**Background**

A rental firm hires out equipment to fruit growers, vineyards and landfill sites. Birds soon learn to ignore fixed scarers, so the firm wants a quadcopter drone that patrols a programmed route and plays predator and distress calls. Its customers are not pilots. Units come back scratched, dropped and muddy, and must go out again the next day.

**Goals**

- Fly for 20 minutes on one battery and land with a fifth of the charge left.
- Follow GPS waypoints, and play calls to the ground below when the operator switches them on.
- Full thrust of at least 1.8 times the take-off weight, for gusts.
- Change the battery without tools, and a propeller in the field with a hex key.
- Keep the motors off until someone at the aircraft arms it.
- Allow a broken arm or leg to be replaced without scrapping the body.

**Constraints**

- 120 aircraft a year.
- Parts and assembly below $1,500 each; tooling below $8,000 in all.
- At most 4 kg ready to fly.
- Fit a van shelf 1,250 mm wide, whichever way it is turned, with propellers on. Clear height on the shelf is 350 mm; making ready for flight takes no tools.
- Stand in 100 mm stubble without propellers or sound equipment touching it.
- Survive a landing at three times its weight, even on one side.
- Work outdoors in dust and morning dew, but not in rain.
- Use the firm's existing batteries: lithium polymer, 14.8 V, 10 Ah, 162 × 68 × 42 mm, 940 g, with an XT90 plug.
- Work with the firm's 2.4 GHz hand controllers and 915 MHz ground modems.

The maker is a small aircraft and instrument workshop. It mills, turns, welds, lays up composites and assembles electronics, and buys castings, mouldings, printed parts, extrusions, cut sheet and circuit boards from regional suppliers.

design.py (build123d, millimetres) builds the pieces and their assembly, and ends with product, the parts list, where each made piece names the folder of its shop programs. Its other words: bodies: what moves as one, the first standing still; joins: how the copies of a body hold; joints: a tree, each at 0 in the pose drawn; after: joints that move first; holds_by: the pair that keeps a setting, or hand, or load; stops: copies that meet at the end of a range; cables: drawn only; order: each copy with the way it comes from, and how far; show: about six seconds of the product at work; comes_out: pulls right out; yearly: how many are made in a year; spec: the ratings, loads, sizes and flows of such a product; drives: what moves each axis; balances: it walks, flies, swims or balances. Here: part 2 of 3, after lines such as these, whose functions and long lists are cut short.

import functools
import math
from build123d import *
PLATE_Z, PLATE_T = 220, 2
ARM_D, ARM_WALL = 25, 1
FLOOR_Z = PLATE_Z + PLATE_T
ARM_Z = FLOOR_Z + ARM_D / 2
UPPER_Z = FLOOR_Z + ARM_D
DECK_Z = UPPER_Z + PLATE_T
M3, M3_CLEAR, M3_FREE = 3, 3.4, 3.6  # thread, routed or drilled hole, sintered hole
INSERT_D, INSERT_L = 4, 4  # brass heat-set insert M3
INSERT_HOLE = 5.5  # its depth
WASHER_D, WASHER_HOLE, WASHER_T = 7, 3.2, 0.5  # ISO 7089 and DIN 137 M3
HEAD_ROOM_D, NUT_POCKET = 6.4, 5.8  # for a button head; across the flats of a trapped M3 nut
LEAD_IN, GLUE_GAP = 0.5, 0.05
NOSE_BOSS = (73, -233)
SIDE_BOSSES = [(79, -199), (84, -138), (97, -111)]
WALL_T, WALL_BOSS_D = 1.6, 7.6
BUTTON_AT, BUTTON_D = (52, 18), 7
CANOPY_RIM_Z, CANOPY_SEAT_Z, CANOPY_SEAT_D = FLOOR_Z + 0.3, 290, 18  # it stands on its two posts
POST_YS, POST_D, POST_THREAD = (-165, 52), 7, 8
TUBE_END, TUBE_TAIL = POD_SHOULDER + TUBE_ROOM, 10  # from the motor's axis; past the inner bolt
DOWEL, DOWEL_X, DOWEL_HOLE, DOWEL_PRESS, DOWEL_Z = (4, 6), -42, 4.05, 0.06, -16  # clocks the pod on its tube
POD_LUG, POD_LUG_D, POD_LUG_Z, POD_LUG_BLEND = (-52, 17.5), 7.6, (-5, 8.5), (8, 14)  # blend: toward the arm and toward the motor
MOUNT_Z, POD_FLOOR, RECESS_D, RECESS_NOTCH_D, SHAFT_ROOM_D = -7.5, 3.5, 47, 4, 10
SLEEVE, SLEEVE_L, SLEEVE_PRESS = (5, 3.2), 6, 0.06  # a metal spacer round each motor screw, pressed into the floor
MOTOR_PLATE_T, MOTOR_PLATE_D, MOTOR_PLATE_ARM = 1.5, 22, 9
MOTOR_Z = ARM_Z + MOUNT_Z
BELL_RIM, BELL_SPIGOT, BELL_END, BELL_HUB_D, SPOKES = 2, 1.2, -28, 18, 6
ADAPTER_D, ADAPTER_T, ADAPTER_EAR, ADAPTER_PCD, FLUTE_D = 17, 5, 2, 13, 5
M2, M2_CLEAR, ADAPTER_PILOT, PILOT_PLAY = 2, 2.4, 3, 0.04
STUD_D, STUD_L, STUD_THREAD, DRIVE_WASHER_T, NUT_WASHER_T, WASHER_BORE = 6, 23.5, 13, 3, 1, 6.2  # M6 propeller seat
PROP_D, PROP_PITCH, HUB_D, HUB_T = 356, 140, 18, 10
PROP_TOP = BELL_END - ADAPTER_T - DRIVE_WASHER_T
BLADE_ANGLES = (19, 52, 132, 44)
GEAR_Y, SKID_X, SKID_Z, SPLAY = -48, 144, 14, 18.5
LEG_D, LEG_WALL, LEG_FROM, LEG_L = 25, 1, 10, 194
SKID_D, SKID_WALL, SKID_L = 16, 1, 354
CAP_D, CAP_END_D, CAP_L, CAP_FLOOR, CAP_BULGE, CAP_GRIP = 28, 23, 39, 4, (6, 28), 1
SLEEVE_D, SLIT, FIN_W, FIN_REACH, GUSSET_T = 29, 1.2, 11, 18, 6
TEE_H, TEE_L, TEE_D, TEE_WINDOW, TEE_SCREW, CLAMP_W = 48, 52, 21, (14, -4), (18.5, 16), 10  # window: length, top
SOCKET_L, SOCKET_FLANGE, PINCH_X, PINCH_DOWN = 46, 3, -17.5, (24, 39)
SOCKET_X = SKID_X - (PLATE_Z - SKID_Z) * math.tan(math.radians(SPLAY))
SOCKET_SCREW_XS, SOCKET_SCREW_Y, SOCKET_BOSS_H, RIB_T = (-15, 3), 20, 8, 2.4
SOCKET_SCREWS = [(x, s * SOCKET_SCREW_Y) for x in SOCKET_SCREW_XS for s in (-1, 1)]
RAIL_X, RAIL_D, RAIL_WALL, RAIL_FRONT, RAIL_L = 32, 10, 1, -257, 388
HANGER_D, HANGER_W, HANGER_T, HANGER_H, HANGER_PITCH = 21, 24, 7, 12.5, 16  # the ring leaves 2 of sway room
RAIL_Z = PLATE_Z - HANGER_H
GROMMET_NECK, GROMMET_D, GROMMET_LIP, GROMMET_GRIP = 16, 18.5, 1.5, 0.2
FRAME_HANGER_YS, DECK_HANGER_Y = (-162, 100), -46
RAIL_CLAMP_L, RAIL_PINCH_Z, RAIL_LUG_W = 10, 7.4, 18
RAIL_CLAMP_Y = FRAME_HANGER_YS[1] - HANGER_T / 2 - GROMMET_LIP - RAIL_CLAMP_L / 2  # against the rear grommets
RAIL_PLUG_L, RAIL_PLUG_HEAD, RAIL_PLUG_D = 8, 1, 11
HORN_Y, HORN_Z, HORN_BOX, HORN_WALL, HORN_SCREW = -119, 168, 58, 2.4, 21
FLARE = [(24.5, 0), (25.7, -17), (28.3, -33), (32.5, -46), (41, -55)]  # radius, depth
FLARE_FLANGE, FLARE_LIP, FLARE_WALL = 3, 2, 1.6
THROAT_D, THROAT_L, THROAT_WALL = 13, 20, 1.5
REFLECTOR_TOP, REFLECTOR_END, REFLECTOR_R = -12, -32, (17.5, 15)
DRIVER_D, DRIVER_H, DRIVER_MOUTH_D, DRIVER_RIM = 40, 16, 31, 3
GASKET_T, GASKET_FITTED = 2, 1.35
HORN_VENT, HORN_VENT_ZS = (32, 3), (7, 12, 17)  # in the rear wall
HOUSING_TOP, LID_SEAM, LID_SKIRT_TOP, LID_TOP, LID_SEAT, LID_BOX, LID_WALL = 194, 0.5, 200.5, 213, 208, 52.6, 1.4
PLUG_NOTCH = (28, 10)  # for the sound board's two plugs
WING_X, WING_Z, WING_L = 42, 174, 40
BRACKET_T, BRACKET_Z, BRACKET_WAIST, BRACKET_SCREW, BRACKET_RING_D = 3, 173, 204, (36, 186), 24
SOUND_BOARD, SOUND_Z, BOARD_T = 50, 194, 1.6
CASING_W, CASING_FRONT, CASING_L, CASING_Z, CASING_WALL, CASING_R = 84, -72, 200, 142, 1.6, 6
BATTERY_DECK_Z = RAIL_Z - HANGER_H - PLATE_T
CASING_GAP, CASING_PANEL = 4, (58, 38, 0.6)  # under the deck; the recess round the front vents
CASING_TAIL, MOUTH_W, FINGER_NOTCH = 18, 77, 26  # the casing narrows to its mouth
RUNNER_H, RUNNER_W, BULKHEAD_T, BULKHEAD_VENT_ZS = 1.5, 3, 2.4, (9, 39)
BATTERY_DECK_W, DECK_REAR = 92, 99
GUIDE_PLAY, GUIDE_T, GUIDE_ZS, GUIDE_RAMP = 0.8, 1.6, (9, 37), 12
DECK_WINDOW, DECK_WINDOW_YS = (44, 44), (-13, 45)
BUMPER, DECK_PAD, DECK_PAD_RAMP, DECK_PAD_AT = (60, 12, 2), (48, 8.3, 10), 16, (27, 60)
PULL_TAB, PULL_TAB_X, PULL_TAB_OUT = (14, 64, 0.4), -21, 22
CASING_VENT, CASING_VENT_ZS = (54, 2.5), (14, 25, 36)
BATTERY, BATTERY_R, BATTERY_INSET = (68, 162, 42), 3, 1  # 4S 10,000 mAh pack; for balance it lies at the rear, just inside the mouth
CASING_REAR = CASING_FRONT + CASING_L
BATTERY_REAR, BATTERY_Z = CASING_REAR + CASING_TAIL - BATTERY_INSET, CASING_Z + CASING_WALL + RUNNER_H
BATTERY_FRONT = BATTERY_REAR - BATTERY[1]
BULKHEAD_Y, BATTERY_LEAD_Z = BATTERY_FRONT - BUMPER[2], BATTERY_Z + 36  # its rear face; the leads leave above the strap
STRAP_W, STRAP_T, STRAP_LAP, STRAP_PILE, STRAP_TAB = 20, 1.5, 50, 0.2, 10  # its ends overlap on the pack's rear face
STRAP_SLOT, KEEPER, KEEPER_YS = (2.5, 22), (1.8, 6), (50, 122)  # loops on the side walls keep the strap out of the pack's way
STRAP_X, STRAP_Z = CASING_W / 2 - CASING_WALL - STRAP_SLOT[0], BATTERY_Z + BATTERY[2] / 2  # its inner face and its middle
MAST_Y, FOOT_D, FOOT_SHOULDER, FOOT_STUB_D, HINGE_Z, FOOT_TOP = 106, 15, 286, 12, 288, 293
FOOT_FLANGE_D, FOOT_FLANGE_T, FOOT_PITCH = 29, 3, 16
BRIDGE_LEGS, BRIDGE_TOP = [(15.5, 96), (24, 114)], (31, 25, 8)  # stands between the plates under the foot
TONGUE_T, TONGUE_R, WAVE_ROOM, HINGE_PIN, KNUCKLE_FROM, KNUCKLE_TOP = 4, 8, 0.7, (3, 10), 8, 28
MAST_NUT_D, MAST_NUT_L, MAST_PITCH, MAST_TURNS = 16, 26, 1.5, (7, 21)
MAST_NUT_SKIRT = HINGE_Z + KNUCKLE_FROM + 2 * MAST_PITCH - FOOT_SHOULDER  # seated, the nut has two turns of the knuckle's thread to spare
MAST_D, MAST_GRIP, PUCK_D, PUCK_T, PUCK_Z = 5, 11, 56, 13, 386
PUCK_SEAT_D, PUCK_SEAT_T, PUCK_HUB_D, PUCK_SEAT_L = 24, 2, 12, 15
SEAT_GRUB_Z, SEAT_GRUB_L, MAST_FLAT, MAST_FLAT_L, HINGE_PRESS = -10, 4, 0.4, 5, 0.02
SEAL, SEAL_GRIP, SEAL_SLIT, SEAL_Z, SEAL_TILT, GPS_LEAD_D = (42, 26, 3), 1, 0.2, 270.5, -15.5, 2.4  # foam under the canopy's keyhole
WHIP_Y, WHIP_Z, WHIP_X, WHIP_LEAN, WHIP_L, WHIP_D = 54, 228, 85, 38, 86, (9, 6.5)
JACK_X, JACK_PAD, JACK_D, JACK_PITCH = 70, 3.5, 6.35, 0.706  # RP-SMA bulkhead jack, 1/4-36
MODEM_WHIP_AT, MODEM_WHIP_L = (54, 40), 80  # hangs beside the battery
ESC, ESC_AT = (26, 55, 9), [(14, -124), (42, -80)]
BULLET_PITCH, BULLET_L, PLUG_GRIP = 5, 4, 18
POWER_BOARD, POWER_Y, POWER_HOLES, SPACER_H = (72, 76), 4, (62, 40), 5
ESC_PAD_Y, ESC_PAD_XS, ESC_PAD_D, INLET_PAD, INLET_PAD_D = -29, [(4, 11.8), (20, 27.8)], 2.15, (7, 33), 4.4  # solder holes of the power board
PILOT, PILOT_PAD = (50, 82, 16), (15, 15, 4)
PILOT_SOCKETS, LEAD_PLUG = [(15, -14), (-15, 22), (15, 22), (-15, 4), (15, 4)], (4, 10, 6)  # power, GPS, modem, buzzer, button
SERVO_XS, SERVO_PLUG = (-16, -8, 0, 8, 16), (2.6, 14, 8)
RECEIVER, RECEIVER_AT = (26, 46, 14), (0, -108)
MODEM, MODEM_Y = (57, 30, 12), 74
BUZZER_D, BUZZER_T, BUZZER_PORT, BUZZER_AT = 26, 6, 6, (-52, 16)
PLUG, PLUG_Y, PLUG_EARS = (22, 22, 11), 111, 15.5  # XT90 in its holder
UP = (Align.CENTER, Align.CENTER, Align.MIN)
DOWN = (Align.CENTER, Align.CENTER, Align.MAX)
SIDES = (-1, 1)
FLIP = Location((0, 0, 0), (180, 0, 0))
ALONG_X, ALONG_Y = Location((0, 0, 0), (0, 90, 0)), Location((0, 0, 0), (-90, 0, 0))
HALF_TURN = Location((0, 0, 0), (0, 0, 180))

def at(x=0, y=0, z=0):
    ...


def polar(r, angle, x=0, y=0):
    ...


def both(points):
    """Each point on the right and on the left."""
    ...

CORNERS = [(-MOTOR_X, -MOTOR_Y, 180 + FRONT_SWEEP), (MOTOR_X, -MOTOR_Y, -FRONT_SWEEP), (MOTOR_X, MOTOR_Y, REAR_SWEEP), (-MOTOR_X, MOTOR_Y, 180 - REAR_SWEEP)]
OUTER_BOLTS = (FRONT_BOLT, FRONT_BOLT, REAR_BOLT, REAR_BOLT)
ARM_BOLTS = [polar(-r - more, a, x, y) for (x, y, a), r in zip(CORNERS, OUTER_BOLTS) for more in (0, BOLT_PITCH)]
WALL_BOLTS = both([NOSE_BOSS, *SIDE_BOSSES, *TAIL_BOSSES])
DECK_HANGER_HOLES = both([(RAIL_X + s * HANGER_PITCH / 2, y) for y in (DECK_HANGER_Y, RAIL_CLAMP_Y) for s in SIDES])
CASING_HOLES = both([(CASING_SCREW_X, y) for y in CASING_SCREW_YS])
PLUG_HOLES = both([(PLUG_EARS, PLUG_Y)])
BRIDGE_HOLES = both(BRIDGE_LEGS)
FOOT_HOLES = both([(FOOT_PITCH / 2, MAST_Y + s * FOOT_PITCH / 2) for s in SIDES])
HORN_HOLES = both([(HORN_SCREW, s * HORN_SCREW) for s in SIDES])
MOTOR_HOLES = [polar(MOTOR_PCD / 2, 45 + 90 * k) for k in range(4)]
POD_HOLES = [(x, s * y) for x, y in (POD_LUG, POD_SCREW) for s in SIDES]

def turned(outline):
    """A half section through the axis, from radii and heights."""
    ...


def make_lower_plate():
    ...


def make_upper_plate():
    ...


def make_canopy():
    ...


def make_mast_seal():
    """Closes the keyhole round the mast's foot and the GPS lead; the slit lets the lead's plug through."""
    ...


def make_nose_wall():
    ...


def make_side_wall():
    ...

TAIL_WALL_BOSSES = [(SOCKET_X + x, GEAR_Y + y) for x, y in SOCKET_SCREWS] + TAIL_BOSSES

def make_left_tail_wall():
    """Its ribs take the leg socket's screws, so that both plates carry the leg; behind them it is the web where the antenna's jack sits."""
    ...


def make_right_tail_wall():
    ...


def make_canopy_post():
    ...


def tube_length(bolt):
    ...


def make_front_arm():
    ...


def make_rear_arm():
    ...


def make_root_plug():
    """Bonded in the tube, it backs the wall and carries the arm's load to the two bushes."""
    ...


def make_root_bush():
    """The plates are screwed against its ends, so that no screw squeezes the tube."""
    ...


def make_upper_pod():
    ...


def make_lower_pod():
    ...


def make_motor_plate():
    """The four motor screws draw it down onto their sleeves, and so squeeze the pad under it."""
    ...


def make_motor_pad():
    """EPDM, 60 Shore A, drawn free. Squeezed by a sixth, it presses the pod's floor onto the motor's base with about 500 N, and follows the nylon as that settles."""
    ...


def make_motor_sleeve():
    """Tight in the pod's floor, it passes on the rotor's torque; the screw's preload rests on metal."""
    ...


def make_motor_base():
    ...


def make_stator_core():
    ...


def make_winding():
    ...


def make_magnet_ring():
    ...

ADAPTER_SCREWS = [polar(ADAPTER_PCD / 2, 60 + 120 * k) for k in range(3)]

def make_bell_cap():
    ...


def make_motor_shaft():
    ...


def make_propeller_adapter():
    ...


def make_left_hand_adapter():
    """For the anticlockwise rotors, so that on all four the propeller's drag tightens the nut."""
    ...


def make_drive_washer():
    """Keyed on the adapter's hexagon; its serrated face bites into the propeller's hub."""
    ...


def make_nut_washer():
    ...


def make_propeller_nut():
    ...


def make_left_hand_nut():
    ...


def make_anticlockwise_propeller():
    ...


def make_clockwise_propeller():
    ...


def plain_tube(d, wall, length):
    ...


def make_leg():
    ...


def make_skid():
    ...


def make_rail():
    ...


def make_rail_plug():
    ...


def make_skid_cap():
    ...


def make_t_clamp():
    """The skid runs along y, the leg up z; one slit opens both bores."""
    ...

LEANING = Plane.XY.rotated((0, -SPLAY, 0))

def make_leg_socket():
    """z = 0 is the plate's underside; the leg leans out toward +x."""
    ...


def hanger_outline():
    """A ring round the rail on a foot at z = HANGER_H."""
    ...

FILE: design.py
def make_rail_hanger():
    with BuildPart() as hanger:
        extrude(hanger_outline(), HANGER_T / 2, both=True)
        Cylinder(GROMMET_NECK / 2, HANGER_T, rotation=(90, 0, 0), mode=Mode.SUBTRACT)
        with Locations(*both([(HANGER_PITCH / 2, 0, HANGER_H)])):
            Hole(INSERT_D / 2, INSERT_HOLE)
    return hanger.part


def rail_pinch(length):
    """What is cut from a ring to make it a clamp: the bore along y, a slit on top, a screw from +x and its trapped nut."""
    with BuildPart() as room:
        revolve(turned([(0, -length / 2), (RAIL_D / 2 + LEAD_IN, -length / 2), (RAIL_D / 2, LEAD_IN - length / 2), (RAIL_D / 2, length / 2 - LEAD_IN),
                        (RAIL_D / 2 + LEAD_IN, length / 2), (0, length / 2)]).rotate(Axis.X, 90), Axis.Y)
        Box(SLIT, length, HANGER_H, align=UP)
        with Locations((0, 0, RAIL_PINCH_Z)):
            Cylinder(M3_FREE / 2, CLAMP_W, rotation=(0, 90, 0))
        with BuildSketch(Plane.YZ.offset(CLAMP_W / 2)):
            with Locations((0, RAIL_PINCH_Z)):
                Circle(HEAD_ROOM_D / 2)
                Rectangle(HEAD_ROOM_D, HEAD_ROOM_D, align=(Align.CENTER, Align.MIN))
        extrude(amount=RAIL_D)
        with BuildSketch(Plane.YZ.offset(-CLAMP_W / 2)):
            with Locations((0, RAIL_PINCH_Z)):
                RegularPolygon(NUT_POCKET / 2, 6, major_radius=False, rotation=30)
                Rectangle(NUT_POCKET, NUT_POCKET, align=(Align.CENTER, Align.MIN))
        extrude(amount=-RAIL_D)
    return room.part


def make_rail_clamp():
    """Stands on the battery deck, and locks it on the rail."""
    with BuildPart() as clamp:
        extrude(hanger_outline().rotate(Axis.Y, 180), RAIL_CLAMP_L / 2, both=True)
        Box(RAIL_LUG_W, RAIL_CLAMP_L, HANGER_D / 2, align=UP)
        add(rail_pinch(RAIL_CLAMP_L), mode=Mode.SUBTRACT)
        with Locations(*[at(s * HANGER_PITCH / 2, 0, -HANGER_H) * FLIP for s in SIDES]):
            Hole(INSERT_D / 2, INSERT_HOLE)
    return clamp.part


def make_grommet(outside, neck, panel, bore):
    with BuildPart() as grommet:
        Cylinder(outside / 2, panel + 2 * GROMMET_LIP)
        fillet(grommet.edges().filter_by(GeomType.CIRCLE), 1)
        with BuildSketch():
            Circle(outside)
            Circle(neck / 2, mode=Mode.SUBTRACT)
        extrude(amount=panel / 2, both=True, mode=Mode.SUBTRACT)
        with Locations(*[end * at(z=panel / 2 + GROMMET_LIP) for end in (at(), FLIP)]):
            CounterSinkHole(bore / 2, bore / 2 + 1, panel, 90)
    return grommet.part


# ---------------------------------------------------------------- Horn; z = 0 is the underside of its square flange

DRIVER_Z = FLARE_FLANGE + GASKET_FITTED
HORN_DECK_Z = DRIVER_Z + DRIVER_H
SPEAKER_LEAD_HOLE = (0, -23, 4)


def make_horn_flare():
    (mouth, depth), r = FLARE[-1], THROAT_D / 2
    with BuildPart() as flare:
        with BuildSketch():
            RectangleRounded(HORN_BOX, HORN_BOX, 3)
        extrude(amount=FLARE_FLANGE)
        with BuildSketch(Plane.XZ):
            with BuildLine():
                Spline(*FLARE[:-1], (mouth - 1.5, depth))
                Polyline((mouth - 1.5, depth), (mouth, depth - 0.5), (mouth, depth - FLARE_LIP), (mouth - 2.2, depth - FLARE_LIP))
                Spline((mouth - 2.2, depth - FLARE_LIP), (FLARE[-2][0] - FLARE_WALL, FLARE[-2][1] - 1), *[(x - FLARE_WALL, z) for x, z in FLARE[-3::-1]])
                Line((FLARE[0][0] - FLARE_WALL, 0), FLARE[0])
            make_face()
        revolve(axis=Axis.Z)
        revolve(turned([(0, 0), (12, 0), (r + THROAT_WALL, -4), (r + THROAT_WALL, -THROAT_L), (0, -THROAT_L)]), Axis.Z)  # centre tube
        revolve(turned([(0, FLARE_FLANGE), (DRIVER_MOUTH_D / 2, FLARE_FLANGE), (10.5, 2.4), (r, -1.6), (r, -THROAT_L), (0, -THROAT_L)]), Axis.Z, mode=Mode.SUBTRACT)
        with Locations(*HORN_HOLES):
            Cylinder(M3_FREE / 2, FLARE_FLANGE, align=UP, mode=Mode.SUBTRACT)
    return flare.part


def make_reflector_cup():
    (rim, waist), tube = REFLECTOR_R, THROAT_D / 2 + THROAT_WALL + 0.2
    with BuildPart() as cup:
        with BuildSketch(Plane.XZ):
            with BuildLine():
                for t in (0, FLARE_WALL):
                    Spline((rim - t, REFLECTOR_TOP), (waist + 1.5 - t, -THROAT_L), (waist - t, -THROAT_L - 6), (waist / 2, REFLECTOR_END + t), (1, REFLECTOR_END + 2 + 1.6 * t))
                Line((rim, REFLECTOR_TOP), (rim - FLARE_WALL, REFLECTOR_TOP))
                Polyline((1, REFLECTOR_END + 2), (0, REFLECTOR_END + 2), (0, REFLECTOR_END + 3 + 1.6 * FLARE_WALL), (1, REFLECTOR_END + 2 + 1.6 * FLARE_WALL))
            make_face()
        revolve(axis=Axis.Z)
        with BuildSketch(Plane.XY.offset(-THROAT_L + 4)):  # three ribs and a collar hold it on the centre tube
            with PolarLocations(tube + 0.6, 3):
                Rectangle(waist - tube + 0.1, 1.4, align=(Align.MIN, Align.CENTER))
            Circle(tube + 1.2)
            Circle(tube, mode=Mode.SUBTRACT)
        extrude(amount=-5.2)
        with BuildSketch(Plane.XY.offset(-THROAT_L)):
            Circle(tube)
            Circle(THROAT_D / 2, mode=Mode.SUBTRACT)
        extrude(amount=-1.2)
    return cup.part


def make_horn_driver():
    """z = 0 is its front rim; the dome stands in the horn's throat."""
    dome = DRIVER_MOUTH_D / 3
    with BuildPart() as driver:
        with BuildSketch(Plane.XZ):
            with BuildLine():
                Polyline((dome, 1), (DRIVER_MOUTH_D / 2, 1), (DRIVER_MOUTH_D / 2, 0), (DRIVER_D / 2, 0), (DRIVER_D / 2, DRIVER_H - LEAD_IN), (DRIVER_D / 2 - LEAD_IN, DRIVER_H), (0, DRIVER_H), (0, -2.5))
                TangentArc((0, -2.5), (dome, 1), tangent=(1, 0))
            make_face()
        revolve(axis=Axis.Z)
    return driver.part


def make_throat_gasket():
    return plain_tube(DRIVER_D, (DRIVER_D - DRIVER_MOUTH_D) / 2, GASKET_T)


def horn_plan(z):
    """The square box with its two wings, which housing and lid share."""
    half = HORN_BOX / 2
    with BuildSketch(Plane.XY.offset(z)) as plan:
        RectangleRounded(HORN_BOX, HORN_BOX, 3)
        Polygon((-WING_X, -half), (WING_X, -half), (half - 1, WING_L - half), (1 - half, WING_L - half), align=None)
    return plan.sketch


def make_horn_housing():
    top, half, inside = HOUSING_TOP - HORN_Z, HORN_BOX / 2, HORN_BOX - 2 * HORN_WALL
    with BuildPart() as housing:
        with BuildSketch(Plane.XY.offset(FLARE_FLANGE)):
            RectangleRounded(HORN_BOX, HORN_BOX, 3)
        extrude(amount=top - FLARE_FLANGE)
        extrude(horn_plan(WING_Z - HORN_Z), HOUSING_TOP - WING_Z)
        with BuildSketch(Plane.XY.offset(HORN_DECK_Z)):  # the driver's room
            RectangleRounded(inside, inside, 2)
            with Locations(*both([(half - 6, s * (half - 6)) for s in SIDES])):
                RectangleRounded(12, 12, 3, mode=Mode.SUBTRACT)
        extrude(amount=-HORN_DECK_Z, mode=Mode.SUBTRACT)
        with BuildSketch(Plane.XY.offset(HORN_DECK_Z)):  # four ribs centre the driver
            with PolarLocations(DRIVER_D / 2 + 0.2, 4, 45):
                Rectangle(7, 3, align=(Align.MIN, Align.CENTER))
        extrude(amount=FLARE_FLANGE - HORN_DECK_Z)
        with BuildSketch(Plane.XY.offset(HORN_DECK_Z + 2)):  # the board's room
            RectangleRounded(inside, inside, 2)
        extrude(amount=top, mode=Mode.SUBTRACT)
        Hole(DRIVER_D / 2 - DRIVER_RIM)  # the deck holds the driver by its rim and leaves its back in the air
        with BuildSketch(Plane.XZ.offset(-half)):
            with Locations(*[(0, z) for z in HORN_VENT_ZS]):
                SlotOverall(*HORN_VENT)
        extrude(amount=HORN_WALL, mode=Mode.SUBTRACT)
        with Locations(*[(*p, SOUND_Z - HORN_Z) for p in HORN_HOLES]):
            Cylinder(3.5, SOUND_Z - HORN_Z - HORN_DECK_Z, align=DOWN)
            Hole(M3_FREE / 2)
        with Locations(SPEAKER_LEAD_HOLE[:2]):
            Hole(SPEAKER_LEAD_HOLE[2] / 2 + 1)
        with Locations(*[Location((s * BRACKET_SCREW[0], -half, BRACKET_SCREW[1] - HORN_Z), (90, 0, 0)) for s in SIDES]):
            Hole(INSERT_D / 2, INSERT_HOLE + 1)
    return housing.part


LID_Z = SOUND_Z + BOARD_T
BRACKET_Y = HORN_Y - HORN_BOX / 2
BRACKET_RING_L = BRACKET_Y - (FRAME_HANGER_YS[0] + HANGER_T / 2 + GROMMET_LIP)  # up to the front grommets


def make_horn_lid():
    """z = 0 is where its bosses bear on the sound board."""
    top, seam, skirt = LID_TOP - LID_Z, HOUSING_TOP + LID_SEAM - LID_Z, LID_SKIRT_TOP - LID_Z
    with BuildPart() as lid:
        with BuildSketch():
            RectangleRounded(LID_BOX, LID_BOX, 3)
        extrude(amount=top)
        fillet(lid.edges().group_by(Axis.Z)[-1], 1.5)
        extrude(horn_plan(seam), skirt - seam)
        with BuildSketch(Plane.XY.offset(seam)):
            RectangleRounded(HORN_BOX - 2 * HORN_WALL, HORN_BOX - 2 * HORN_WALL, 2)
        extrude(amount=skirt - seam - LID_WALL, mode=Mode.SUBTRACT)
        with BuildSketch():
            RectangleRounded(LID_BOX - 2 * LID_WALL, LID_BOX - 2 * LID_WALL, 1.6)
        extrude(amount=top - LID_WALL, mode=Mode.SUBTRACT)
        with Locations(*HORN_HOLES):
            Cylinder(3.5, top - LID_WALL, align=UP)
        with Locations(*[(*p, top - 0.5) for p in HORN_HOLES]):
            Cylinder(4.4, LID_TOP - LID_SEAT + 1.5, align=DOWN)
        with Locations(*[(*p, top) for p in HORN_HOLES]):
            CounterBoreHole(M3_FREE / 2, 3.1, LID_TOP - LID_SEAT)
        with Locations((0, LID_BOX / 2, seam)):  # the two plugs go in at the rear, over the housing's wall
            Box(PLUG_NOTCH[0], 4 * HORN_WALL, PLUG_NOTCH[1] - seam, align=UP, mode=Mode.SUBTRACT)
    return lid.part


def make_sound_board():
    with BuildPart() as board:
        with BuildSketch():
            RectangleRounded(SOUND_BOARD, SOUND_BOARD, 2)
            with Locations(*HORN_HOLES):
                Circle(1.6, mode=Mode.SUBTRACT)
            with Locations(SPEAKER_LEAD_HOLE[:2]):
                Circle(SPEAKER_LEAD_HOLE[2] / 2, mode=Mode.SUBTRACT)
                Rectangle(SPEAKER_LEAD_HOLE[2], SPEAKER_LEAD_HOLE[2], align=(Align.CENTER, Align.MAX), mode=Mode.SUBTRACT)
        extrude(amount=BOARD_T)
    return board.part


def make_horn_bracket():
    """In the product's x and z; y = 0 is its face on the housing. Its two rings are clamped on the rails."""
    with BuildPart() as bracket:
        with BuildSketch(Plane.XZ):
            with Locations((0, (BRACKET_Z + BRACKET_WAIST) / 2)):
                RectangleRounded(2 * WING_X, BRACKET_WAIST - BRACKET_Z, 2)
            with Locations(*both([BRACKET_SCREW])):
                Circle(M3_FREE / 2, mode=Mode.SUBTRACT)
        extrude(amount=BRACKET_T)
        with BuildSketch(Plane.XZ):
            with Locations(*both([(RAIL_X, RAIL_Z)])):
                Circle(BRACKET_RING_D / 2)
                Rectangle(RAIL_LUG_W, HANGER_D / 2, align=(Align.CENTER, Align.MIN))
        extrude(amount=BRACKET_RING_L)
        split(bisect_by=Plane.XY.offset(RAIL_Z + HANGER_D / 2), keep=Keep.BOTTOM)
        with Locations(*[at(s * RAIL_X, -BRACKET_RING_L / 2, RAIL_Z) * outward for s, outward in zip(SIDES, (HALF_TURN, at()))]):
            add(rail_pinch(BRACKET_RING_L), mode=Mode.SUBTRACT)
    return bracket.part


# ---------------------------------------------------------------- Battery

def make_battery_deck():
    with BuildPart() as deck:
        with BuildSketch():
            with Locations((0, (CASING_FRONT + DECK_REAR) / 2)):
                RectangleRounded(BATTERY_DECK_W, DECK_REAR - CASING_FRONT, CASING_R - 1)
            with Locations(*[(0, y) for y in DECK_WINDOW_YS]):
                RectangleRounded(*DECK_WINDOW, 8, mode=Mode.SUBTRACT)
        extrude(amount=PLATE_T)
        with Locations(*DECK_HANGER_HOLES, *CASING_HOLES):
            Hole(M3_CLEAR / 2)
    return deck.part


def casing_section(y, width, floor, wall):
    """A trough with round lower corners: the casing's outside, or with wall its inside."""
    with BuildSketch(Plane.XZ.offset(-y)) as section:
        with Locations((0, floor + wall)):
            Rectangle(width - 2 * wall, BATTERY_DECK_Z - CASING_Z - CASING_GAP - floor, align=(Align.CENTER, Align.MIN))
        fillet(section.vertices().group_by(Axis.Y)[0], CASING_R - 1 - wall)
    return section.sketch


def make_battery_casing():
    """z = 0 is its underside. The pack slides in at the rear, between guides, up to a bulkhead."""
    top, mouth, stop, lane = BATTERY_DECK_Z - CASING_Z, CASING_REAR + CASING_TAIL, BULKHEAD_Y, STRAP_Z - CASING_Z
    rim, side, guide = top - CASING_GAP, CASING_W / 2 - CASING_WALL / 2, BATTERY[0] / 2 + GUIDE_PLAY
    with BuildPart() as casing:
        for wall, mode in ((0, Mode.ADD), (CASING_WALL, Mode.SUBTRACT)):
            with BuildPart(mode=mode) as tub:
                loft([casing_section(*row, wall) for row in ((CASING_FRONT + wall, CASING_W, 0), (CASING_REAR, CASING_W, 0), (mouth, MOUTH_W, RUNNER_H))], ruled=True)
                fillet(tub.edges().group_by(Axis.Y)[0].sort_by(Axis.Z)[:-1], CASING_R - 1.2 - wall)
        with BuildSketch(Plane.YZ):  # the side walls' round upper corners
            with Locations((mouth - CASING_R, rim - CASING_R)):
                Rectangle(2 * CASING_R, 2 * CASING_R, align=(Align.MIN, Align.MIN))
                Circle(CASING_R, mode=Mode.SUBTRACT)
        extrude(amount=CASING_W, both=True, mode=Mode.SUBTRACT)
        with BuildSketch(Plane.XZ.offset(-stop)):  # bulkhead
            add(casing_section(0, CASING_W - CASING_WALL, CASING_WALL / 2, 0).rotate(Axis.X, -90))
            with Locations((0, top)):
                Rectangle(CASING_W, 2 * CASING_GAP, mode=Mode.SUBTRACT)
            with Locations(*[(0, z) for z in BULKHEAD_VENT_ZS]):
                SlotOverall(*CASING_VENT, mode=Mode.SUBTRACT)
        extrude(amount=BULKHEAD_T)
        with BuildSketch(*[Plane.XY.offset(z) for z in GUIDE_ZS]):  # guides, ramped from the mouth
            Polygon((guide, stop), (side, stop), (side, CASING_REAR), (MOUTH_W / 2 - CASING_WALL / 2, mouth), (MOUTH_W / 2 - CASING_WALL, mouth), (guide, mouth - GUIDE_RAMP), align=None)
            mirror(about=Plane.YZ)
        extrude(amount=GUIDE_T)
        with Locations(*[(*p, top) for p in CASING_HOLES]):
            Cylinder(3.3, top - GUIDE_ZS[1], align=DOWN)
            Hole(INSERT_D / 2, INSERT_HOLE)
        with Locations(*both([(BATTERY[0] / 3, (stop + mouth) / 2, CASING_WALL)])):  # runners
            Box(RUNNER_W, mouth - stop, RUNNER_H, align=UP)
        with BuildSketch(Plane.XY.offset(GUIDE_ZS[0])):  # the strap's keepers, from guide to guide
            with Locations(*both([(STRAP_X - KEEPER[0] / 2, y) for y in KEEPER_YS])):
                SlotOverall(KEEPER[1], KEEPER[0], rotation=90)
        extrude(amount=GUIDE_ZS[1] - GUIDE_ZS[0])
        with BuildSketch(Plane.XY.offset(lane)):  # its two slots in the bulkhead, with round edges
            with Locations((STRAP_X + STRAP_SLOT[0], stop - BULKHEAD_T / 2)):
                Rectangle(STRAP_SLOT[0] + BULKHEAD_T / 2, 2 * BULKHEAD_T, align=(Align.MAX, Align.CENTER))
            with Locations((STRAP_X - BULKHEAD_T / 2, stop - BULKHEAD_T / 2)):
                Circle(BULKHEAD_T / 2, mode=Mode.SUBTRACT)
            mirror(about=Plane.YZ)
        extrude(amount=STRAP_SLOT[1] / 2, both=True, mode=Mode.SUBTRACT)
        with BuildSketch():  # a notch for a finger
            with Locations((0, mouth)):
                RectangleRounded(FINGER_NOTCH, 2 * CASING_TAIL, 2.5)
        extrude(amount=CASING_R, mode=Mode.SUBTRACT)
        with BuildSketch(Plane.XZ.offset(-CASING_FRONT)):
            with Locations((0, CASING_VENT_ZS[1])):
                RectangleRounded(*CASING_PANEL[:2], 2)
        extrude(amount=-CASING_PANEL[2], mode=Mode.SUBTRACT)
        with BuildSketch(Plane.XZ.offset(-CASING_FRONT)):
            with Locations(*[(0, z) for z in CASING_VENT_ZS]):
                SlotOverall(*CASING_VENT)
        extrude(amount=-CASING_WALL, mode=Mode.SUBTRACT)
    return casing.part


def block(size, radius):
    with BuildPart() as case:
        Box(*size, align=UP)
        fillet(case.edges().filter_by(Axis.Z), radius)
    return case.part


def make_battery_bumper():
    return block(BUMPER, 2)


def make_deck_pad():
    """Cut in side view from soft EPDM sponge, 20 kPa at a third of squeeze; the ramp toward +x leads the pack under it."""
    length, height, width = DECK_PAD
    with BuildPart() as pad:
        with BuildSketch():
            Polygon((-length / 2, 0), (length / 2, 0), (length / 2, height / 3), (length / 2 - DECK_PAD_RAMP, height), (-length / 2, height), align=None)
        extrude(amount=width)
    return pad.part


def make_pull_tab():
    return block(PULL_TAB, 3)


def make_battery():
    with BuildPart() as pack:
        Box(*BATTERY, align=UP)
        fillet(pack.edges(), BATTERY_R)
    return pack.part


def make_battery_strap():
    """Threaded once, round the bulkhead and back through the keepers, it stays in the casing. Its two free ends leave the mouth beside the pack,
    and are pulled tight and pressed one on the other across the pack's rear face; peeled apart by the tab, they leave the whole mouth open."""
    x, front, keeper, rear = STRAP_X + STRAP_T / 2, BULKHEAD_Y - BULKHEAD_T - STRAP_T / 2, KEEPER_YS[-1] + KEEPER[1] / 2, BATTERY_REAR + STRAP_T / 2
    bend, lap, over = BATTERY_R + STRAP_T / 2, STRAP_LAP / 2, rear + STRAP_T + STRAP_PILE
    lean = math.atan2(STRAP_X - BATTERY[0] / 2, BATTERY_REAR - BATTERY_R - keeper)
    corner = BATTERY[0] / 2 - BATTERY_R + bend * math.tan(math.pi / 4 - lean / 2)
    inner_end = [(2 * STRAP_T - lap, rear), (corner, rear)]
    in_casing = [(x, keeper), (x, front), (-x, front), (-x, keeper)]
    outer_end = [(-corner, rear), (-lap - 2 * STRAP_T, rear), (-lap, over), (lap, over), polar(STRAP_TAB, 45, lap, over)]
    with BuildPart() as strap:
        with BuildSketch():
            with BuildLine():
                FilletPolyline(*inner_end, *in_casing, *outer_end, radius=[bend, bend, *[(BULKHEAD_T + STRAP_T) / 2] * 2, bend, bend, *[STRAP_T] * 3])
                offset(amount=STRAP_T / 2)
            make_face()
        extrude(amount=STRAP_W / 2, both=True)
    return strap.part


# ---------------------------------------------------------------- GPS mast; z = 0 is its hinge

def make_mast_bridge():
    """Straddles the battery socket and ties the mast's foot to both plates."""
    under = ARM_D - BRIDGE_TOP[2]
    with BuildPart() as bridge:
        with BuildSketch():
            for leg_pair in (BRIDGE_HOLES[::2], BRIDGE_HOLES[1::2]):
                SlotArc(Edge.make_line(*leg_pair), RIB_T)
            with Locations(*BRIDGE_HOLES):
                Circle(WALL_BOSS_D / 2)
        extrude(amount=ARM_D, dir=(0, 0, 1))
        with BuildSketch(Plane.XY.offset(under)):
            Polygon(*BRIDGE_HOLES[1::2], *BRIDGE_HOLES[-2::-2], align=None)
            with Locations((0, MAST_Y)):
                RectangleRounded(*BRIDGE_TOP[:2], 3)
        extrude(amount=BRIDGE_TOP[2])
        with Locations(*[at(*p) * FLIP for p in BRIDGE_HOLES], *[at(*p, ARM_D) for p in FOOT_HOLES]):
            Hole(INSERT_D / 2, INSERT_HOLE)
    return bridge.part


def make_mast_foot():
    """Its slot is wider toward +x, for the wave washer that presses the tongue against the other cheek."""
    base, shoulder, top = DECK_Z - HINGE_Z, FOOT_SHOULDER - HINGE_Z, FOOT_TOP - HINGE_Z
    with BuildPart() as foot:
        revolve(turned([(0, base), (FOOT_FLANGE_D / 2, base), (FOOT_FLANGE_D / 2, base + FOOT_FLANGE_T), (FOOT_D / 2, base + FOOT_FLANGE_T), (FOOT_D / 2, shoulder),
                        (FOOT_STUB_D / 2, shoulder), (FOOT_STUB_D / 2, top - LEAD_IN), (FOOT_STUB_D / 2 - LEAD_IN, top), (0, top)]), Axis.Z)
        with Locations((WAVE_ROOM / 2, 0, -FOOT_STUB_D / 2)):
            Box(TONGUE_T + WAVE_ROOM, FOOT_D, FOOT_D, align=UP, mode=Mode.SUBTRACT)
        Cylinder((HINGE_PIN[0] - HINGE_PRESS) / 2, FOOT_D, rotation=(0, 90, 0), mode=Mode.SUBTRACT)
        with GridLocations(FOOT_PITCH, FOOT_PITCH, 2, 2):
            Hole(M3_CLEAR / 2)
    return foot.part


def make_mast_knuckle():
    """Its square heel stops the mast upright; the round one lets it fold to the rear."""
    r = FOOT_STUB_D / 2
    with BuildPart() as knuckle:
        with BuildSketch(Plane.YZ) as tongue:
            with Locations((0, -r)):
                Rectangle(2 * r, r + KNUCKLE_FROM, align=(Align.CENTER, Align.MIN))
            fillet(tongue.vertices().group_by(Axis.Y)[0].sort_by(Axis.X)[-1], TONGUE_R)
            Circle(HINGE_PIN[0] / 2 + 0.025, mode=Mode.SUBTRACT)
        extrude(amount=TONGUE_T / 2, both=True)
        Cylinder(r, 2 * KNUCKLE_TOP, mode=Mode.INTERSECT)
        revolve(turned([(0, KNUCKLE_FROM), (r, KNUCKLE_FROM), (r, KNUCKLE_TOP - 1), (r - 1, KNUCKLE_TOP), (0, KNUCKLE_TOP)]), Axis.Z)
        with Locations((0, 0, KNUCKLE_TOP)):
            Hole(MAST_D / 2 + GLUE_GAP, MAST_GRIP)
    return knuckle.part


def make_mast_nut():
    """Its plain skirt passes over tongue and thread's end and seats on the foot's shoulder; it then draws the knuckle up against the pin."""
    with BuildPart() as nut:
        Cylinder(MAST_NUT_D / 2, MAST_NUT_L, align=UP)
        chamfer(nut.edges().sort_by(Axis.Z)[0], 0.3)
        with Locations(Location((0, 0, 0), (180, 0, 0))):
            CounterBoreHole(FOOT_STUB_D / 2, FOOT_STUB_D / 2 + 0.1, MAST_NUT_SKIRT)
    return nut.part


MAST_FROM = KNUCKLE_TOP - MAST_GRIP
MAST_L = PUCK_Z - PUCK_SEAT_L + MAST_GRIP - HINGE_Z - MAST_FROM
MAST_FLAT_Z = PUCK_Z + SEAT_GRUB_Z - HINGE_Z - MAST_FROM


def make_mast_rod():
    with BuildPart() as rod:
        Cylinder(MAST_D / 2, MAST_L, align=UP)
        with Locations((MAST_D - MAST_FLAT, 0, MAST_FLAT_Z)):  # the flat keeps the compass pointing ahead
            Box(MAST_D, MAST_D, MAST_FLAT_L, mode=Mode.SUBTRACT)
    return rod.part


def make_receiver_seat():
    with BuildPart() as seat:
        Cylinder(PUCK_SEAT_D / 2, PUCK_SEAT_T, align=DOWN)
        Cylinder(PUCK_HUB_D / 2, PUCK_SEAT_L, align=DOWN)
        with Locations(Location((0, 0, -PUCK_SEAT_L), (180, 0, 0))):
            Hole(MAST_D / 2 + GLUE_GAP, MAST_GRIP)
        with BuildSketch(Plane.YZ):
            with Locations((0, SEAT_GRUB_Z)):
                Circle(M3 / 2)
        extrude(amount=PUCK_HUB_D, mode=Mode.SUBTRACT)
    return seat.part


def make_gps_receiver():
    with BuildPart() as puck:
        Cylinder(PUCK_D / 2, PUCK_T, align=UP)
        fillet(puck.edges().sort_by(Axis.Z)[-1], 7)
        fillet(puck.edges().sort_by(Axis.Z)[0], 2)
    return puck.part


# ---------------------------------------------------------------- Electronics

def make_antenna():
    """x = 0 is the outer face of the tail wall."""
    elbow = WHIP_X - JACK_X
    with BuildPart() as whip:
        with BuildSketch(Plane.YZ.offset(2.5)):
            Circle(WHIP_D[0] / 2 - 0.3)
        extrude(amount=elbow - 2.5)
        with Locations(Location((elbow, 0, 0), (0, WHIP_LEAN, 0))):
            with BuildPart(mode=Mode.PRIVATE) as rod:
                with Locations((0, 0, -WHIP_D[0] / 2 - 1)):
                    Cone(WHIP_D[0] / 2, WHIP_D[1] / 2, WHIP_L + WHIP_D[0] / 2 + 1, align=UP)
                fillet(rod.edges().filter_by(GeomType.CIRCLE), 2)
            add(rod.part)
        with BuildSketch(Plane.YZ):
            Circle(JACK_D / 2)
        extrude(amount=8, mode=Mode.SUBTRACT)
    return whip.part


def make_modem_antenna():
    """Straight, along x like its jack."""
    with BuildPart() as whip:
        with Locations(at(2.5) * ALONG_X):
            Cone(WHIP_D[0] / 2, WHIP_D[1] / 2, MODEM_WHIP_L, align=UP)
        fillet(whip.edges().filter_by(GeomType.CIRCLE).sort_by(Axis.X)[-1], 2)
        with BuildSketch(Plane.YZ):
            Circle(JACK_D / 2)
        extrude(amount=8, mode=Mode.SUBTRACT)
    return whip.part


def make_antenna_jack():
    with BuildPart() as jack:
        with BuildSketch(Plane.YZ.offset(-JACK_PAD)):
            RegularPolygon(4, 6, major_radius=False)
        extrude(amount=-2)
        with BuildSketch(Plane.YZ.offset(-JACK_PAD)):
            Circle(JACK_D / 2)
        extrude(amount=JACK_PAD + 7.5)
        with BuildSketch(Plane.YZ.offset(-JACK_PAD)):
            Circle(1.8)
        extrude(amount=-8)
    return jack.part


def make_jack_nut():
    with BuildPart() as nut:
        with BuildSketch(Plane.YZ):
            RegularPolygon(4, 6, major_radius=False)
            Circle(JACK_D / 2, mode=Mode.SUBTRACT)
        extrude(amount=2)
    return nut.part


def make_speed_controller():
    """Three 3.5 mm bullet sockets toward -y, the supply and signal leads toward +y."""
    with BuildPart() as controller:
        Box(*ESC, align=UP)
        fillet(controller.edges().filter_by(Axis.Y), 2.5)
        with BuildSketch(Plane.XZ.offset(ESC[1] / 2)):
            with Locations(*[(k * BULLET_PITCH, ESC[2] / 2) for k in (-1, 0, 1)]):
                Circle(2.2)
        extrude(amount=BULLET_L)
        with Locations((0, 0, ESC[2])):  # ribbed heat plate
            with GridLocations(3.5, 1, 5, 1):
                Box(1.6, 30, 1.5, align=UP)
    return controller.part


def make_power_board():
    with BuildPart() as board:
        with BuildSketch():
            RectangleRounded(*POWER_BOARD, 3)
            with GridLocations(*POWER_HOLES, 2, 2):
                Circle(1.6, mode=Mode.SUBTRACT)
            with Locations(*both([(x, ESC_PAD_Y - POWER_Y) for pair in ESC_PAD_XS for x in pair])):
                Circle(ESC_PAD_D / 2, mode=Mode.SUBTRACT)
            with Locations(*both([(INLET_PAD[0], INLET_PAD[1] - POWER_Y)])):
                Circle(INLET_PAD_D / 2, mode=Mode.SUBTRACT)
        extrude(amount=BOARD_T)
    return board.part

def make_board_spacer():
    return plain_tube(6, 1.4, SPACER_H)


def make_autopilot():
    with BuildPart() as pilot:
        with BuildSketch():
            RectangleRounded(*PILOT[:2], 5)
        extrude(amount=PILOT[2])
        chamfer(pilot.edges().group_by(Axis.Z)[-1], 1.5)
        with Locations(*[(*p, PILOT[2]) for p in PILOT_SOCKETS]):
            Box(*LEAD_PLUG[:2], LEAD_PLUG[2] - 1, align=DOWN, mode=Mode.SUBTRACT)
        with Locations(*[(x, -PILOT[1] / 2, PILOT[2] / 2) for x in SERVO_XS]):
            Box(SERVO_PLUG[0], SERVO_PLUG[1] + 2, SERVO_PLUG[2], mode=Mode.SUBTRACT)
    return pilot.part


def make_lead_plug():
    return block(LEAD_PLUG, 0.3)


def make_servo_plug():
    return block(SERVO_PLUG, 0.3)


def make_damping_pad():
    return block(PILOT_PAD, 1)


def make_radio_receiver():
    return block(RECEIVER, 2)


def make_radio_modem():
    with BuildPart() as modem:
        add(block(MODEM, 2))
        with Locations((MODEM[0] / 2, 0, MODEM[2] / 2)):
            Cylinder(3, 8, rotation=(0, 90, 0))
    return modem.part


def make_buzzer():
    with BuildPart() as buzzer:
        Cylinder(BUZZER_D / 2, BUZZER_T, align=UP)
        Cylinder(BUZZER_PORT / 2, 2, align=UP, mode=Mode.SUBTRACT)
    return buzzer.part


def make_battery_socket():
    with BuildPart() as socket:
        Box(*PLUG, align=UP)
        with BuildSketch():
            SlotCenterToCenter(2 * PLUG_EARS, 8)
            with Locations(*both([(PLUG_EARS, 0)])):
                Circle(1.6, mode=Mode.SUBTRACT)
        extrude(amount=2)
        extrude(plug_nose(PLUG[1] / 2), 10, dir=(0, -1, 0), mode=Mode.SUBTRACT)
    return socket.part


def plug_nose(y):
    """The XT90's keyed outline, with two cut corners."""
    with BuildSketch(Plane.XZ.offset(-y)) as nose:
        with Locations((0, PLUG[2] / 2)):
            Rectangle(PLUG[0] - 3, PLUG[2] - 3)
        chamfer(nose.vertices().group_by(Axis.X)[0], 2)
    return nose.sketch


def make_battery_plug():
    with BuildPart() as plug:
        with Locations((0, 0, 0.5)):
            Box(PLUG[0] - 1, PLUG_GRIP, PLUG[2] - 1, align=(Align.CENTER, Align.MIN, Align.MIN))
        extrude(plug_nose(0), 10, dir=(0, -1, 0))
    return plug.part


def make_balance_plug():
    return block((15, 8, 4), 0.3)


def make_arming_button():
    """z = 0 is the plate's outer face."""
    r = BUTTON_D / 2
    with BuildPart() as button:
        revolve(turned([(0, -14), (4.75, -14), (4.75, -PLATE_T), (r, -PLATE_T), (r, 4), (2, 4), (2, 8), (0, 8)]), Axis.Z)
        with Locations(*both([(2, 0, -14)])):
            Box(2, 0.6, 5, align=DOWN)
    return button.part


def make_button_nut():
    with BuildPart() as nut:
        with BuildSketch():
            RegularPolygon(5, 6, major_radius=False)
            Circle(BUTTON_D / 2, mode=Mode.SUBTRACT)
        extrude(amount=2)
    return nut.part


# ---------------------------------------------------------------- Standard parts

def make_button_screw(length):
    with BuildPart() as screw:
        with BuildSketch(Plane.XZ):
            with BuildLine():
                Polyline((1.3, 1.65), (0, 1.65), (0, -length), (1.15, -length), (M3 / 2, 0.35 - length), (M3 / 2, 0), (2.85, 0), (2.85, 0.25))
                RadiusArc((2.85, 0.25), (1.3, 1.65), -3)
            make_face()
        revolve(axis=Axis.Z)
        with BuildSketch(Plane.XY.offset(1.65)):
            RegularPolygon(1, 6, major_radius=False)
        extrude(amount=-1.05, mode=Mode.SUBTRACT)
    return screw.part


def make_cap_screw(d, head, key, length):
    with BuildPart() as screw:
        revolve(turned([(0, -length), (0.38 * d, -length), (d / 2, 0.12 * d - length), (d / 2, 0), (head / 2, 0), (head / 2, 0.9 * d), (head / 2 - 0.08 * d, d), (0, d)]), Axis.Z)
        with BuildSketch(Plane.XY.offset(d)):
            RegularPolygon(key / 2, 6, major_radius=False)
        extrude(amount=-0.55 * d, mode=Mode.SUBTRACT)
    return screw.part


def make_tapping_screw():
    with BuildPart() as screw:
        revolve(turned([(0, -13), (0.3, -13), (1.45, -10.7), (1.45, 0), (2.75, 0), (2.75, 1.3), (1.8, 2.4), (0, 2.4)]), Axis.Z)
        with BuildSketch(Plane.XY.offset(2.4)):
            Rectangle(3, 0.7)
            Rectangle(0.7, 3)
        extrude(amount=-1.4, mode=Mode.SUBTRACT)
    return screw.part


def make_grub_screw(length):
    with BuildPart() as screw:
        Cylinder(M3 / 2, length, align=DOWN)
        chamfer(screw.edges().sort_by(Axis.Z)[0], 0.35)
        with BuildSketch():
            RegularPolygon(0.75, 6, major_radius=False)
        extrude(amount=-2, mode=Mode.SUBTRACT)
    return screw.part


def make_locknut():
    with BuildPart() as nut:
        with BuildSketch():
            RegularPolygon(2.75, 6, major_radius=False)
        extrude(amount=2.4)
        with Locations((0, 0, 2.4)):
            Cone(2.6, 2.2, 1.6, align=UP)
        Hole(M3 / 2)
    return nut.part


def make_washer():
    return plain_tube(WASHER_D, (WASHER_D - WASHER_HOLE) / 2, WASHER_T)


def make_insert():
    with BuildPart() as insert:
        Cylinder(INSERT_D / 2, INSERT_L, align=DOWN)
        Hole(M3 / 2)
    return insert.part


def make_pin(d, length):
    with BuildPart() as pin:
        Cylinder(d / 2, length, align=UP)
        chamfer(pin.edges().filter_by(GeomType.CIRCLE), d / 10)
    return pin.part


# ---------------------------------------------------------------- Places

PODS = [Location((x, y, ARM_Z), (0, 0, a)) for x, y, a in CORNERS]
ROOTS = [pod * at(-TUBE_END - tube_length(bolt)) for pod, bolt in zip(PODS, OUTER_BOLTS)]
MOTORS = [pod * at(z=MOUNT_Z) for pod in PODS]
ROTORS = [Location((x, y, MOTOR_Z), (0, 0, a)) for (x, y, _), a in zip(CORNERS, BLADE_ANGLES)]
MOTOR_SCREWS = [motor * at(*p) for motor in MOTORS for p in MOTOR_HOLES]
WALLS = {"Nose wall-1": both([NOSE_BOSS]), "Side wall-1": SIDE_BOSSES, "Side wall-2": both(SIDE_BOSSES)[::2],
         "Right tail wall-1": both(TAIL_WALL_BOSSES)[::2], "Left tail wall-1": TAIL_WALL_BOSSES}
BOSSES = [p for bosses in WALLS.values() for p in bosses]
SOCKETS = [Location((s * SOCKET_X, GEAR_Y, PLATE_Z), (0, 0, 90 - 90 * s)) for s in SIDES]
TEES = [Location((s * SKID_X, GEAR_Y, SKID_Z), (0, 0, 90 - 90 * s)) * LEANING.location for s in SIDES]
PINCHES = [socket * LEANING.location * at(PINCH_X, 0, -down) * ALONG_Y for socket in SOCKETS for down in PINCH_DOWN]
PINCHES += [tee * at(0, s * TEE_SCREW[0], TEE_SCREW[1]) * ALONG_X for tee in TEES for s in SIDES]
HANGERS = [at(*p, RAIL_Z) for p in both([(RAIL_X, y) for y in FRAME_HANGER_YS])] + [at(*p, RAIL_Z) * FLIP for p in both([(RAIL_X, DECK_HANGER_Y)])]
RAIL_CLAMPS = [Location((s * RAIL_X, RAIL_CLAMP_Y, RAIL_Z), (0, 0, 90 - 90 * s)) for s in SIDES]
HANGER_TOPS = [hanger * at(s * HANGER_PITCH / 2, 0, HANGER_H) for hanger in HANGERS + [clamp * FLIP for clamp in RAIL_CLAMPS] for s in SIDES]
RAIL_PINCHES = [Location((s * RAIL_X, y, RAIL_Z + RAIL_PINCH_Z), (0, 90 * s, 0)) for y in (RAIL_CLAMP_Y, BRACKET_Y - BRACKET_RING_L / 2) for s in SIDES]
HORN = at(0, HORN_Y, HORN_Z)
BRACKET_HOLES = [at(x, BRACKET_Y, z) * ALONG_Y * FLIP for x, z in both([BRACKET_SCREW])]
MAST = at(0, MAST_Y, HINGE_Z)
JACKS = [Location((s * JACK_X, WHIP_Y, WHIP_Z), (0, 0, 90 - 90 * s)) for s in SIDES]
MODEM_JACK = at(*MODEM_WHIP_AT, FLOOR_Z - JACK_PAD) * ALONG_X
POWER_Z, PILOT_Z = FLOOR_Z + SPACER_H, DECK_Z + PILOT_PAD[2]
ESC_PLACES = [(s * x, y) for s, (x, y) in zip((-1, 1, 1, -1), (ESC_AT[0], ESC_AT[0], ESC_AT[1], ESC_AT[1]))]
LEAD_PLUG_Z = PILOT_Z + PILOT[2] + 1 - LEAD_PLUG[2]
SERVO_Y, SERVO_Z = 1 - PILOT[1] / 2, PILOT_Z + PILOT[2] / 2
PLUG_FACE = PLUG_Y + PLUG[1] / 2
BALANCE_AT = (-3, BATTERY_REAR + 16, BATTERY_LEAD_Z - 2)

if __name__ == "__main__":
    upper_pod, lower_pod, locknut, insert, washer = make_upper_pod(), make_lower_pod(), make_locknut(), make_insert(), make_washer()
    screw_6, screw_8, screw_10, screw_14, screw_16 = (make_button_screw(length) for length in (6, 8, 10, 14, 16))
    front_arm, rear_arm, root_plug, bush, side_wall, post = make_front_arm(), make_rear_arm(), make_root_plug(), make_root_bush(), make_side_wall(), make_canopy_post()
    base, core, winding, magnet_ring, bell, shaft = make_motor_base(), make_stator_core(), make_winding(), make_magnet_ring(), make_bell_cap(), make_motor_shaft()
    adapter, left_adapter, spinner, left_spinner = make_propeller_adapter(), make_left_hand_adapter(), make_propeller_nut(), make_left_hand_nut()
    anticlockwise, clockwise, drive_washer, nut_washer = make_anticlockwise_propeller(), make_clockwise_propeller(), make_drive_washer(), make_nut_washer()
    motor_screw, adapter_screw, horn_screw = make_cap_screw(M3, 5.5, 2.5, 12), make_cap_screw(M2, 3.8, 1.5, 6), make_cap_screw(M3, 5.5, 2.5, 45)
    socket, leg, tee, skid, cap, motor_plate, dowel = make_leg_socket(), make_leg(), make_t_clamp(), make_skid(), make_skid_cap(), make_motor_plate(), make_pin(*DOWEL)
    rail, rail_plug, hanger, rail_clamp, motor_pad = make_rail(), make_rail_plug(), make_rail_hanger(), make_rail_clamp(), make_motor_pad()
    grommet = make_grommet(GROMMET_D, GROMMET_NECK, HANGER_T, RAIL_D - GROMMET_GRIP)
    antenna, jack, jack_nut, controller, spacer = make_antenna(), make_antenna_jack(), make_jack_nut(), make_speed_controller(), make_board_spacer()
    pad, lead_plug, servo_plug, tapping, sleeve, deck_pad = make_damping_pad(), make_lead_plug(), make_servo_plug(), make_tapping_screw(), make_motor_sleeve(), make_deck_pad()
    assembly = Compound(children=[
        at(z=PLATE_Z) * make_lower_plate(),  # Lower plate-1
        at(z=UPPER_Z) * make_upper_plate(),  # Upper plate-1
        at(z=FLOOR_Z) * make_nose_wall(),  # Nose wall-1
        at(z=FLOOR_Z) * side_wall,  # Side wall-1
        Location((0, 0, UPPER_Z), (0, 180, 0)) * side_wall,  # Side wall-2
        at(z=FLOOR_Z) * make_right_tail_wall(),  # Right tail wall-1
        at(z=FLOOR_Z) * make_left_tail_wall(),  # Left tail wall-1
        *[at(*p, FLOOR_Z) * end * insert for p in BOSSES for end in (FLIP, at(z=ARM_D))],  # Wall insert
        *[at(*p, PLATE_Z) * FLIP * screw_6 for p in WALL_BOLTS + BRIDGE_HOLES],  # Floor screw, thread lock
        *[at(*p, DECK_Z) * screw_6 for p in BOSSES],  # Deck screw, thread lock
        at() * make_canopy(),  # Canopy-1
        Location((0, MAST_Y, SEAL_Z), (SEAL_TILT, 0, 0)) * at(z=-SEAL[2] / 2) * make_mast_seal(),  # Mast seal-1
        *[at(0, y, DECK_Z) * post for y in POST_YS],  # Canopy post
        *[at(0, y, UPPER_Z) * FLIP * screw_6 for y in POST_YS],  # Post screw, thread lock
        *[at(0, y, CANOPY_SEAT_Z) * screw_6 for y in POST_YS],  # Canopy screw, nylon patch
        *[root * front_arm for root in ROOTS[:2]],  # Front arm
        *[root * rear_arm for root in ROOTS[2:]],  # Rear arm
        *[root * root_plug for root in ROOTS],  # Root plug
        *[at(*p, FLOOR_Z) * bush for p in ARM_BOLTS],  # Root bush
        *[at(*p, z) * end * screw_10 for z, end in ((PLATE_Z, FLIP), (DECK_Z, at())) for p in ARM_BOLTS],  # Arm screw, thread lock
        *[pod * upper_pod for pod in PODS[:2]],  # Front upper pod
        *[pod * lower_pod for pod in PODS[:2]],  # Front lower pod
        *[pod * upper_pod for pod in PODS[2:]],  # Rear upper pod
        *[pod * lower_pod for pod in PODS[2:]],  # Rear lower pod
        *[pod * at(*p, POD_LUG_Z[0]) * FLIP * tapping for pod in PODS for p in POD_HOLES],  # Pod screw
        *[pod * at(DOWEL_X, 0, DOWEL_Z) * dowel for pod in PODS],  # Pod dowel
        *[place * sleeve for place in MOTOR_SCREWS],  # Motor sleeve
        *[motor * at(z=POD_FLOOR) * motor_pad for motor in MOTORS],  # Motor pad
        *[motor * at(z=SLEEVE_L) * motor_plate for motor in MOTORS],  # Motor plate
        *[place * at(z=SLEEVE_L + MOTOR_PLATE_T) * motor_screw for place in MOTOR_SCREWS],  # Motor screw, thread lock
        *[motor * base for motor in MOTORS],  # Motor base
        *[motor * core for motor in MOTORS],  # Stator core
        *[motor * winding for motor in MOTORS],  # Stator winding
        *[rotor * magnet_ring for rotor in ROTORS],  # Rotor magnet ring
        *[rotor * bell for rotor in ROTORS],  # Bell cap
        *[rotor * shaft for rotor in ROTORS],  # Motor shaft
        *[rotor * at(z=BELL_END) * left_adapter for rotor in ROTORS[::2]],  # Left-hand adapter
        *[rotor * at(z=BELL_END) * adapter for rotor in ROTORS[1::2]],  # Propeller adapter
        *[rotor * at(*p, BELL_END - ADAPTER_EAR) * FLIP * adapter_screw for rotor in ROTORS for p in ADAPTER_SCREWS],  # Adapter screw, thread lock
        *[rotor * at(z=BELL_END - ADAPTER_T) * Rotation(0, 0, 30) * drive_washer for rotor in ROTORS],  # Drive washer
        *[rotor * at(z=PROP_TOP) * anticlockwise for rotor in ROTORS[::2]],  # Anticlockwise propeller
        *[rotor * at(z=PROP_TOP) * clockwise for rotor in ROTORS[1::2]],  # Clockwise propeller
        *[rotor * at(z=PROP_TOP - HUB_T) * nut_washer for rotor in ROTORS],  # Nut washer
        *[rotor * at(z=PROP_TOP - HUB_T - NUT_WASHER_T) * left_spinner for rotor in ROTORS[::2]],  # Left-hand nut
        *[rotor * at(z=PROP_TOP - HUB_T - NUT_WASHER_T) * spinner for rotor in ROTORS[1::2]],  # Propeller nut
        *[place * socket for place in SOCKETS],  # Leg socket
        *[place * at(*p, -SOCKET_BOSS_H) * FLIP * screw_14 for place in SOCKETS for p in SOCKET_SCREWS],  # Socket screw, thread lock
        *[place * at(z=LEG_FROM) * leg for place in TEES],  # Leg
        *[place * tee for place in TEES],  # T-clamp
        *[place * end * at(z=CLAMP_W / 2) * washer for end in (at(), FLIP) for place in PINCHES],  # Clamp washer
        *[place * at(z=CLAMP_W / 2 + WASHER_T) * screw_16 for place in PINCHES],  # Clamp screw
        *[place * FLIP * at(z=CLAMP_W / 2 + WASHER_T) * locknut for place in PINCHES],  # Clamp nut
        *[at(s * SKID_X, GEAR_Y - SKID_L / 2, SKID_Z) * ALONG_Y * skid for s in SIDES],  # Skid
        *[at(s * SKID_X, GEAR_Y, SKID_Z) * end * at(0, SKID_L / 2 + CAP_FLOOR - CAP_L) * ALONG_Y * cap for s in SIDES for end in (HALF_TURN, at())],  # Skid cap
        *[at(s * RAIL_X, RAIL_FRONT + RAIL_PLUG_HEAD, RAIL_Z) * ALONG_Y * rail for s in SIDES],  # Rail
        *[at(s * RAIL_X, RAIL_FRONT + RAIL_L / 2, RAIL_Z) * end * at(0, RAIL_PLUG_HEAD - RAIL_L / 2) * ALONG_Y * rail_plug for s in SIDES for end in (at(), HALF_TURN)],  # Rail plug
        *[place * hanger for place in HANGERS],  # Rail hanger
        *[place * rail_clamp for place in RAIL_CLAMPS],  # Rail clamp
        *[place * at(z=CLAMP_W / 2) * screw_16 for place in RAIL_PINCHES],  # Rail screw
        *[place * FLIP * at(z=CLAMP_W / 2) * locknut for place in RAIL_PINCHES],  # Rail nut
        *[place * insert for place in HANGER_TOPS],  # Hanger insert
        *[place * at(z=PLATE_T) * screw_6 for place in HANGER_TOPS],  # Hanger screw, thread lock
        *[place * ALONG_Y * grommet for place in HANGERS],  # Rail grommet
        at(0, BRACKET_Y) * make_horn_bracket(),  # Horn bracket-1
        *[place * at(z=BRACKET_T) * screw_8 for place in BRACKET_HOLES],  # Bracket screw, thread lock
        HORN * make_horn_housing(),  # Horn housing-1
        *[place * insert for place in BRACKET_HOLES],  # Housing insert
        HORN * make_horn_flare(),  # Horn flare-1
        HORN * make_reflector_cup(),  # Reflector cup-1
        HORN * at(z=FLARE_FLANGE) * make_throat_gasket(),  # Throat gasket-1
        HORN * at(z=DRIVER_Z) * make_horn_driver(),  # Horn driver-1
        at(0, HORN_Y, SOUND_Z) * make_sound_board(),  # Sound board-1
        at(0, HORN_Y, LID_Z) * make_horn_lid(),  # Horn lid-1
        *[at(x, HORN_Y + y, LID_SEAT) * horn_screw for x, y in HORN_HOLES],  # Horn screw
        *[HORN * at(*p) * FLIP * locknut for p in HORN_HOLES],  # Horn nut
        at(z=BATTERY_DECK_Z) * make_battery_deck(),  # Battery deck-1
        at(z=CASING_Z) * make_battery_casing(),  # Battery casing-1
        *[at(*p, BATTERY_DECK_Z) * insert for p in CASING_HOLES],  # Casing insert
        *[at(*p, BATTERY_DECK_Z + PLATE_T) * screw_6 for p in CASING_HOLES],  # Casing screw, thread lock
        at(0, BULKHEAD_Y, CASING_Z + CASING_VENT_ZS[1]) * ALONG_Y * make_battery_bumper(),  # Battery bumper-1
        *[Plane((x + DECK_PAD[2] / 2, y, BATTERY_DECK_Z), x_dir=(0, 1, 0), z_dir=(-1, 0, 0)).location * deck_pad for x, y in both([DECK_PAD_AT])],  # Deck pad
        at(PULL_TAB_X, BATTERY_REAR + PULL_TAB_OUT - PULL_TAB[1] / 2, BATTERY_Z + BATTERY[2]) * make_pull_tab(),  # Pull tab-1
        at(0, BATTERY_FRONT + BATTERY[1] / 2, BATTERY_Z) * make_battery(),  # Battery-1
        at(z=STRAP_Z) * make_battery_strap(),  # Battery strap-1
        at(*BALANCE_AT) * make_balance_plug(),  # Balance plug-1
        at(0, PLUG_FACE, FLOOR_Z) * make_battery_plug(),  # Battery plug-1
        at(0, PLUG_Y, FLOOR_Z) * make_battery_socket(),  # Battery socket-1
        *[at(*p, PLATE_Z) * FLIP * screw_10 for p in PLUG_HOLES],  # Inlet screw
        *[at(*p, FLOOR_Z + 2) * locknut for p in PLUG_HOLES],  # Inlet nut
        at(0, POWER_Y, POWER_Z) * make_power_board(),  # Power board-1
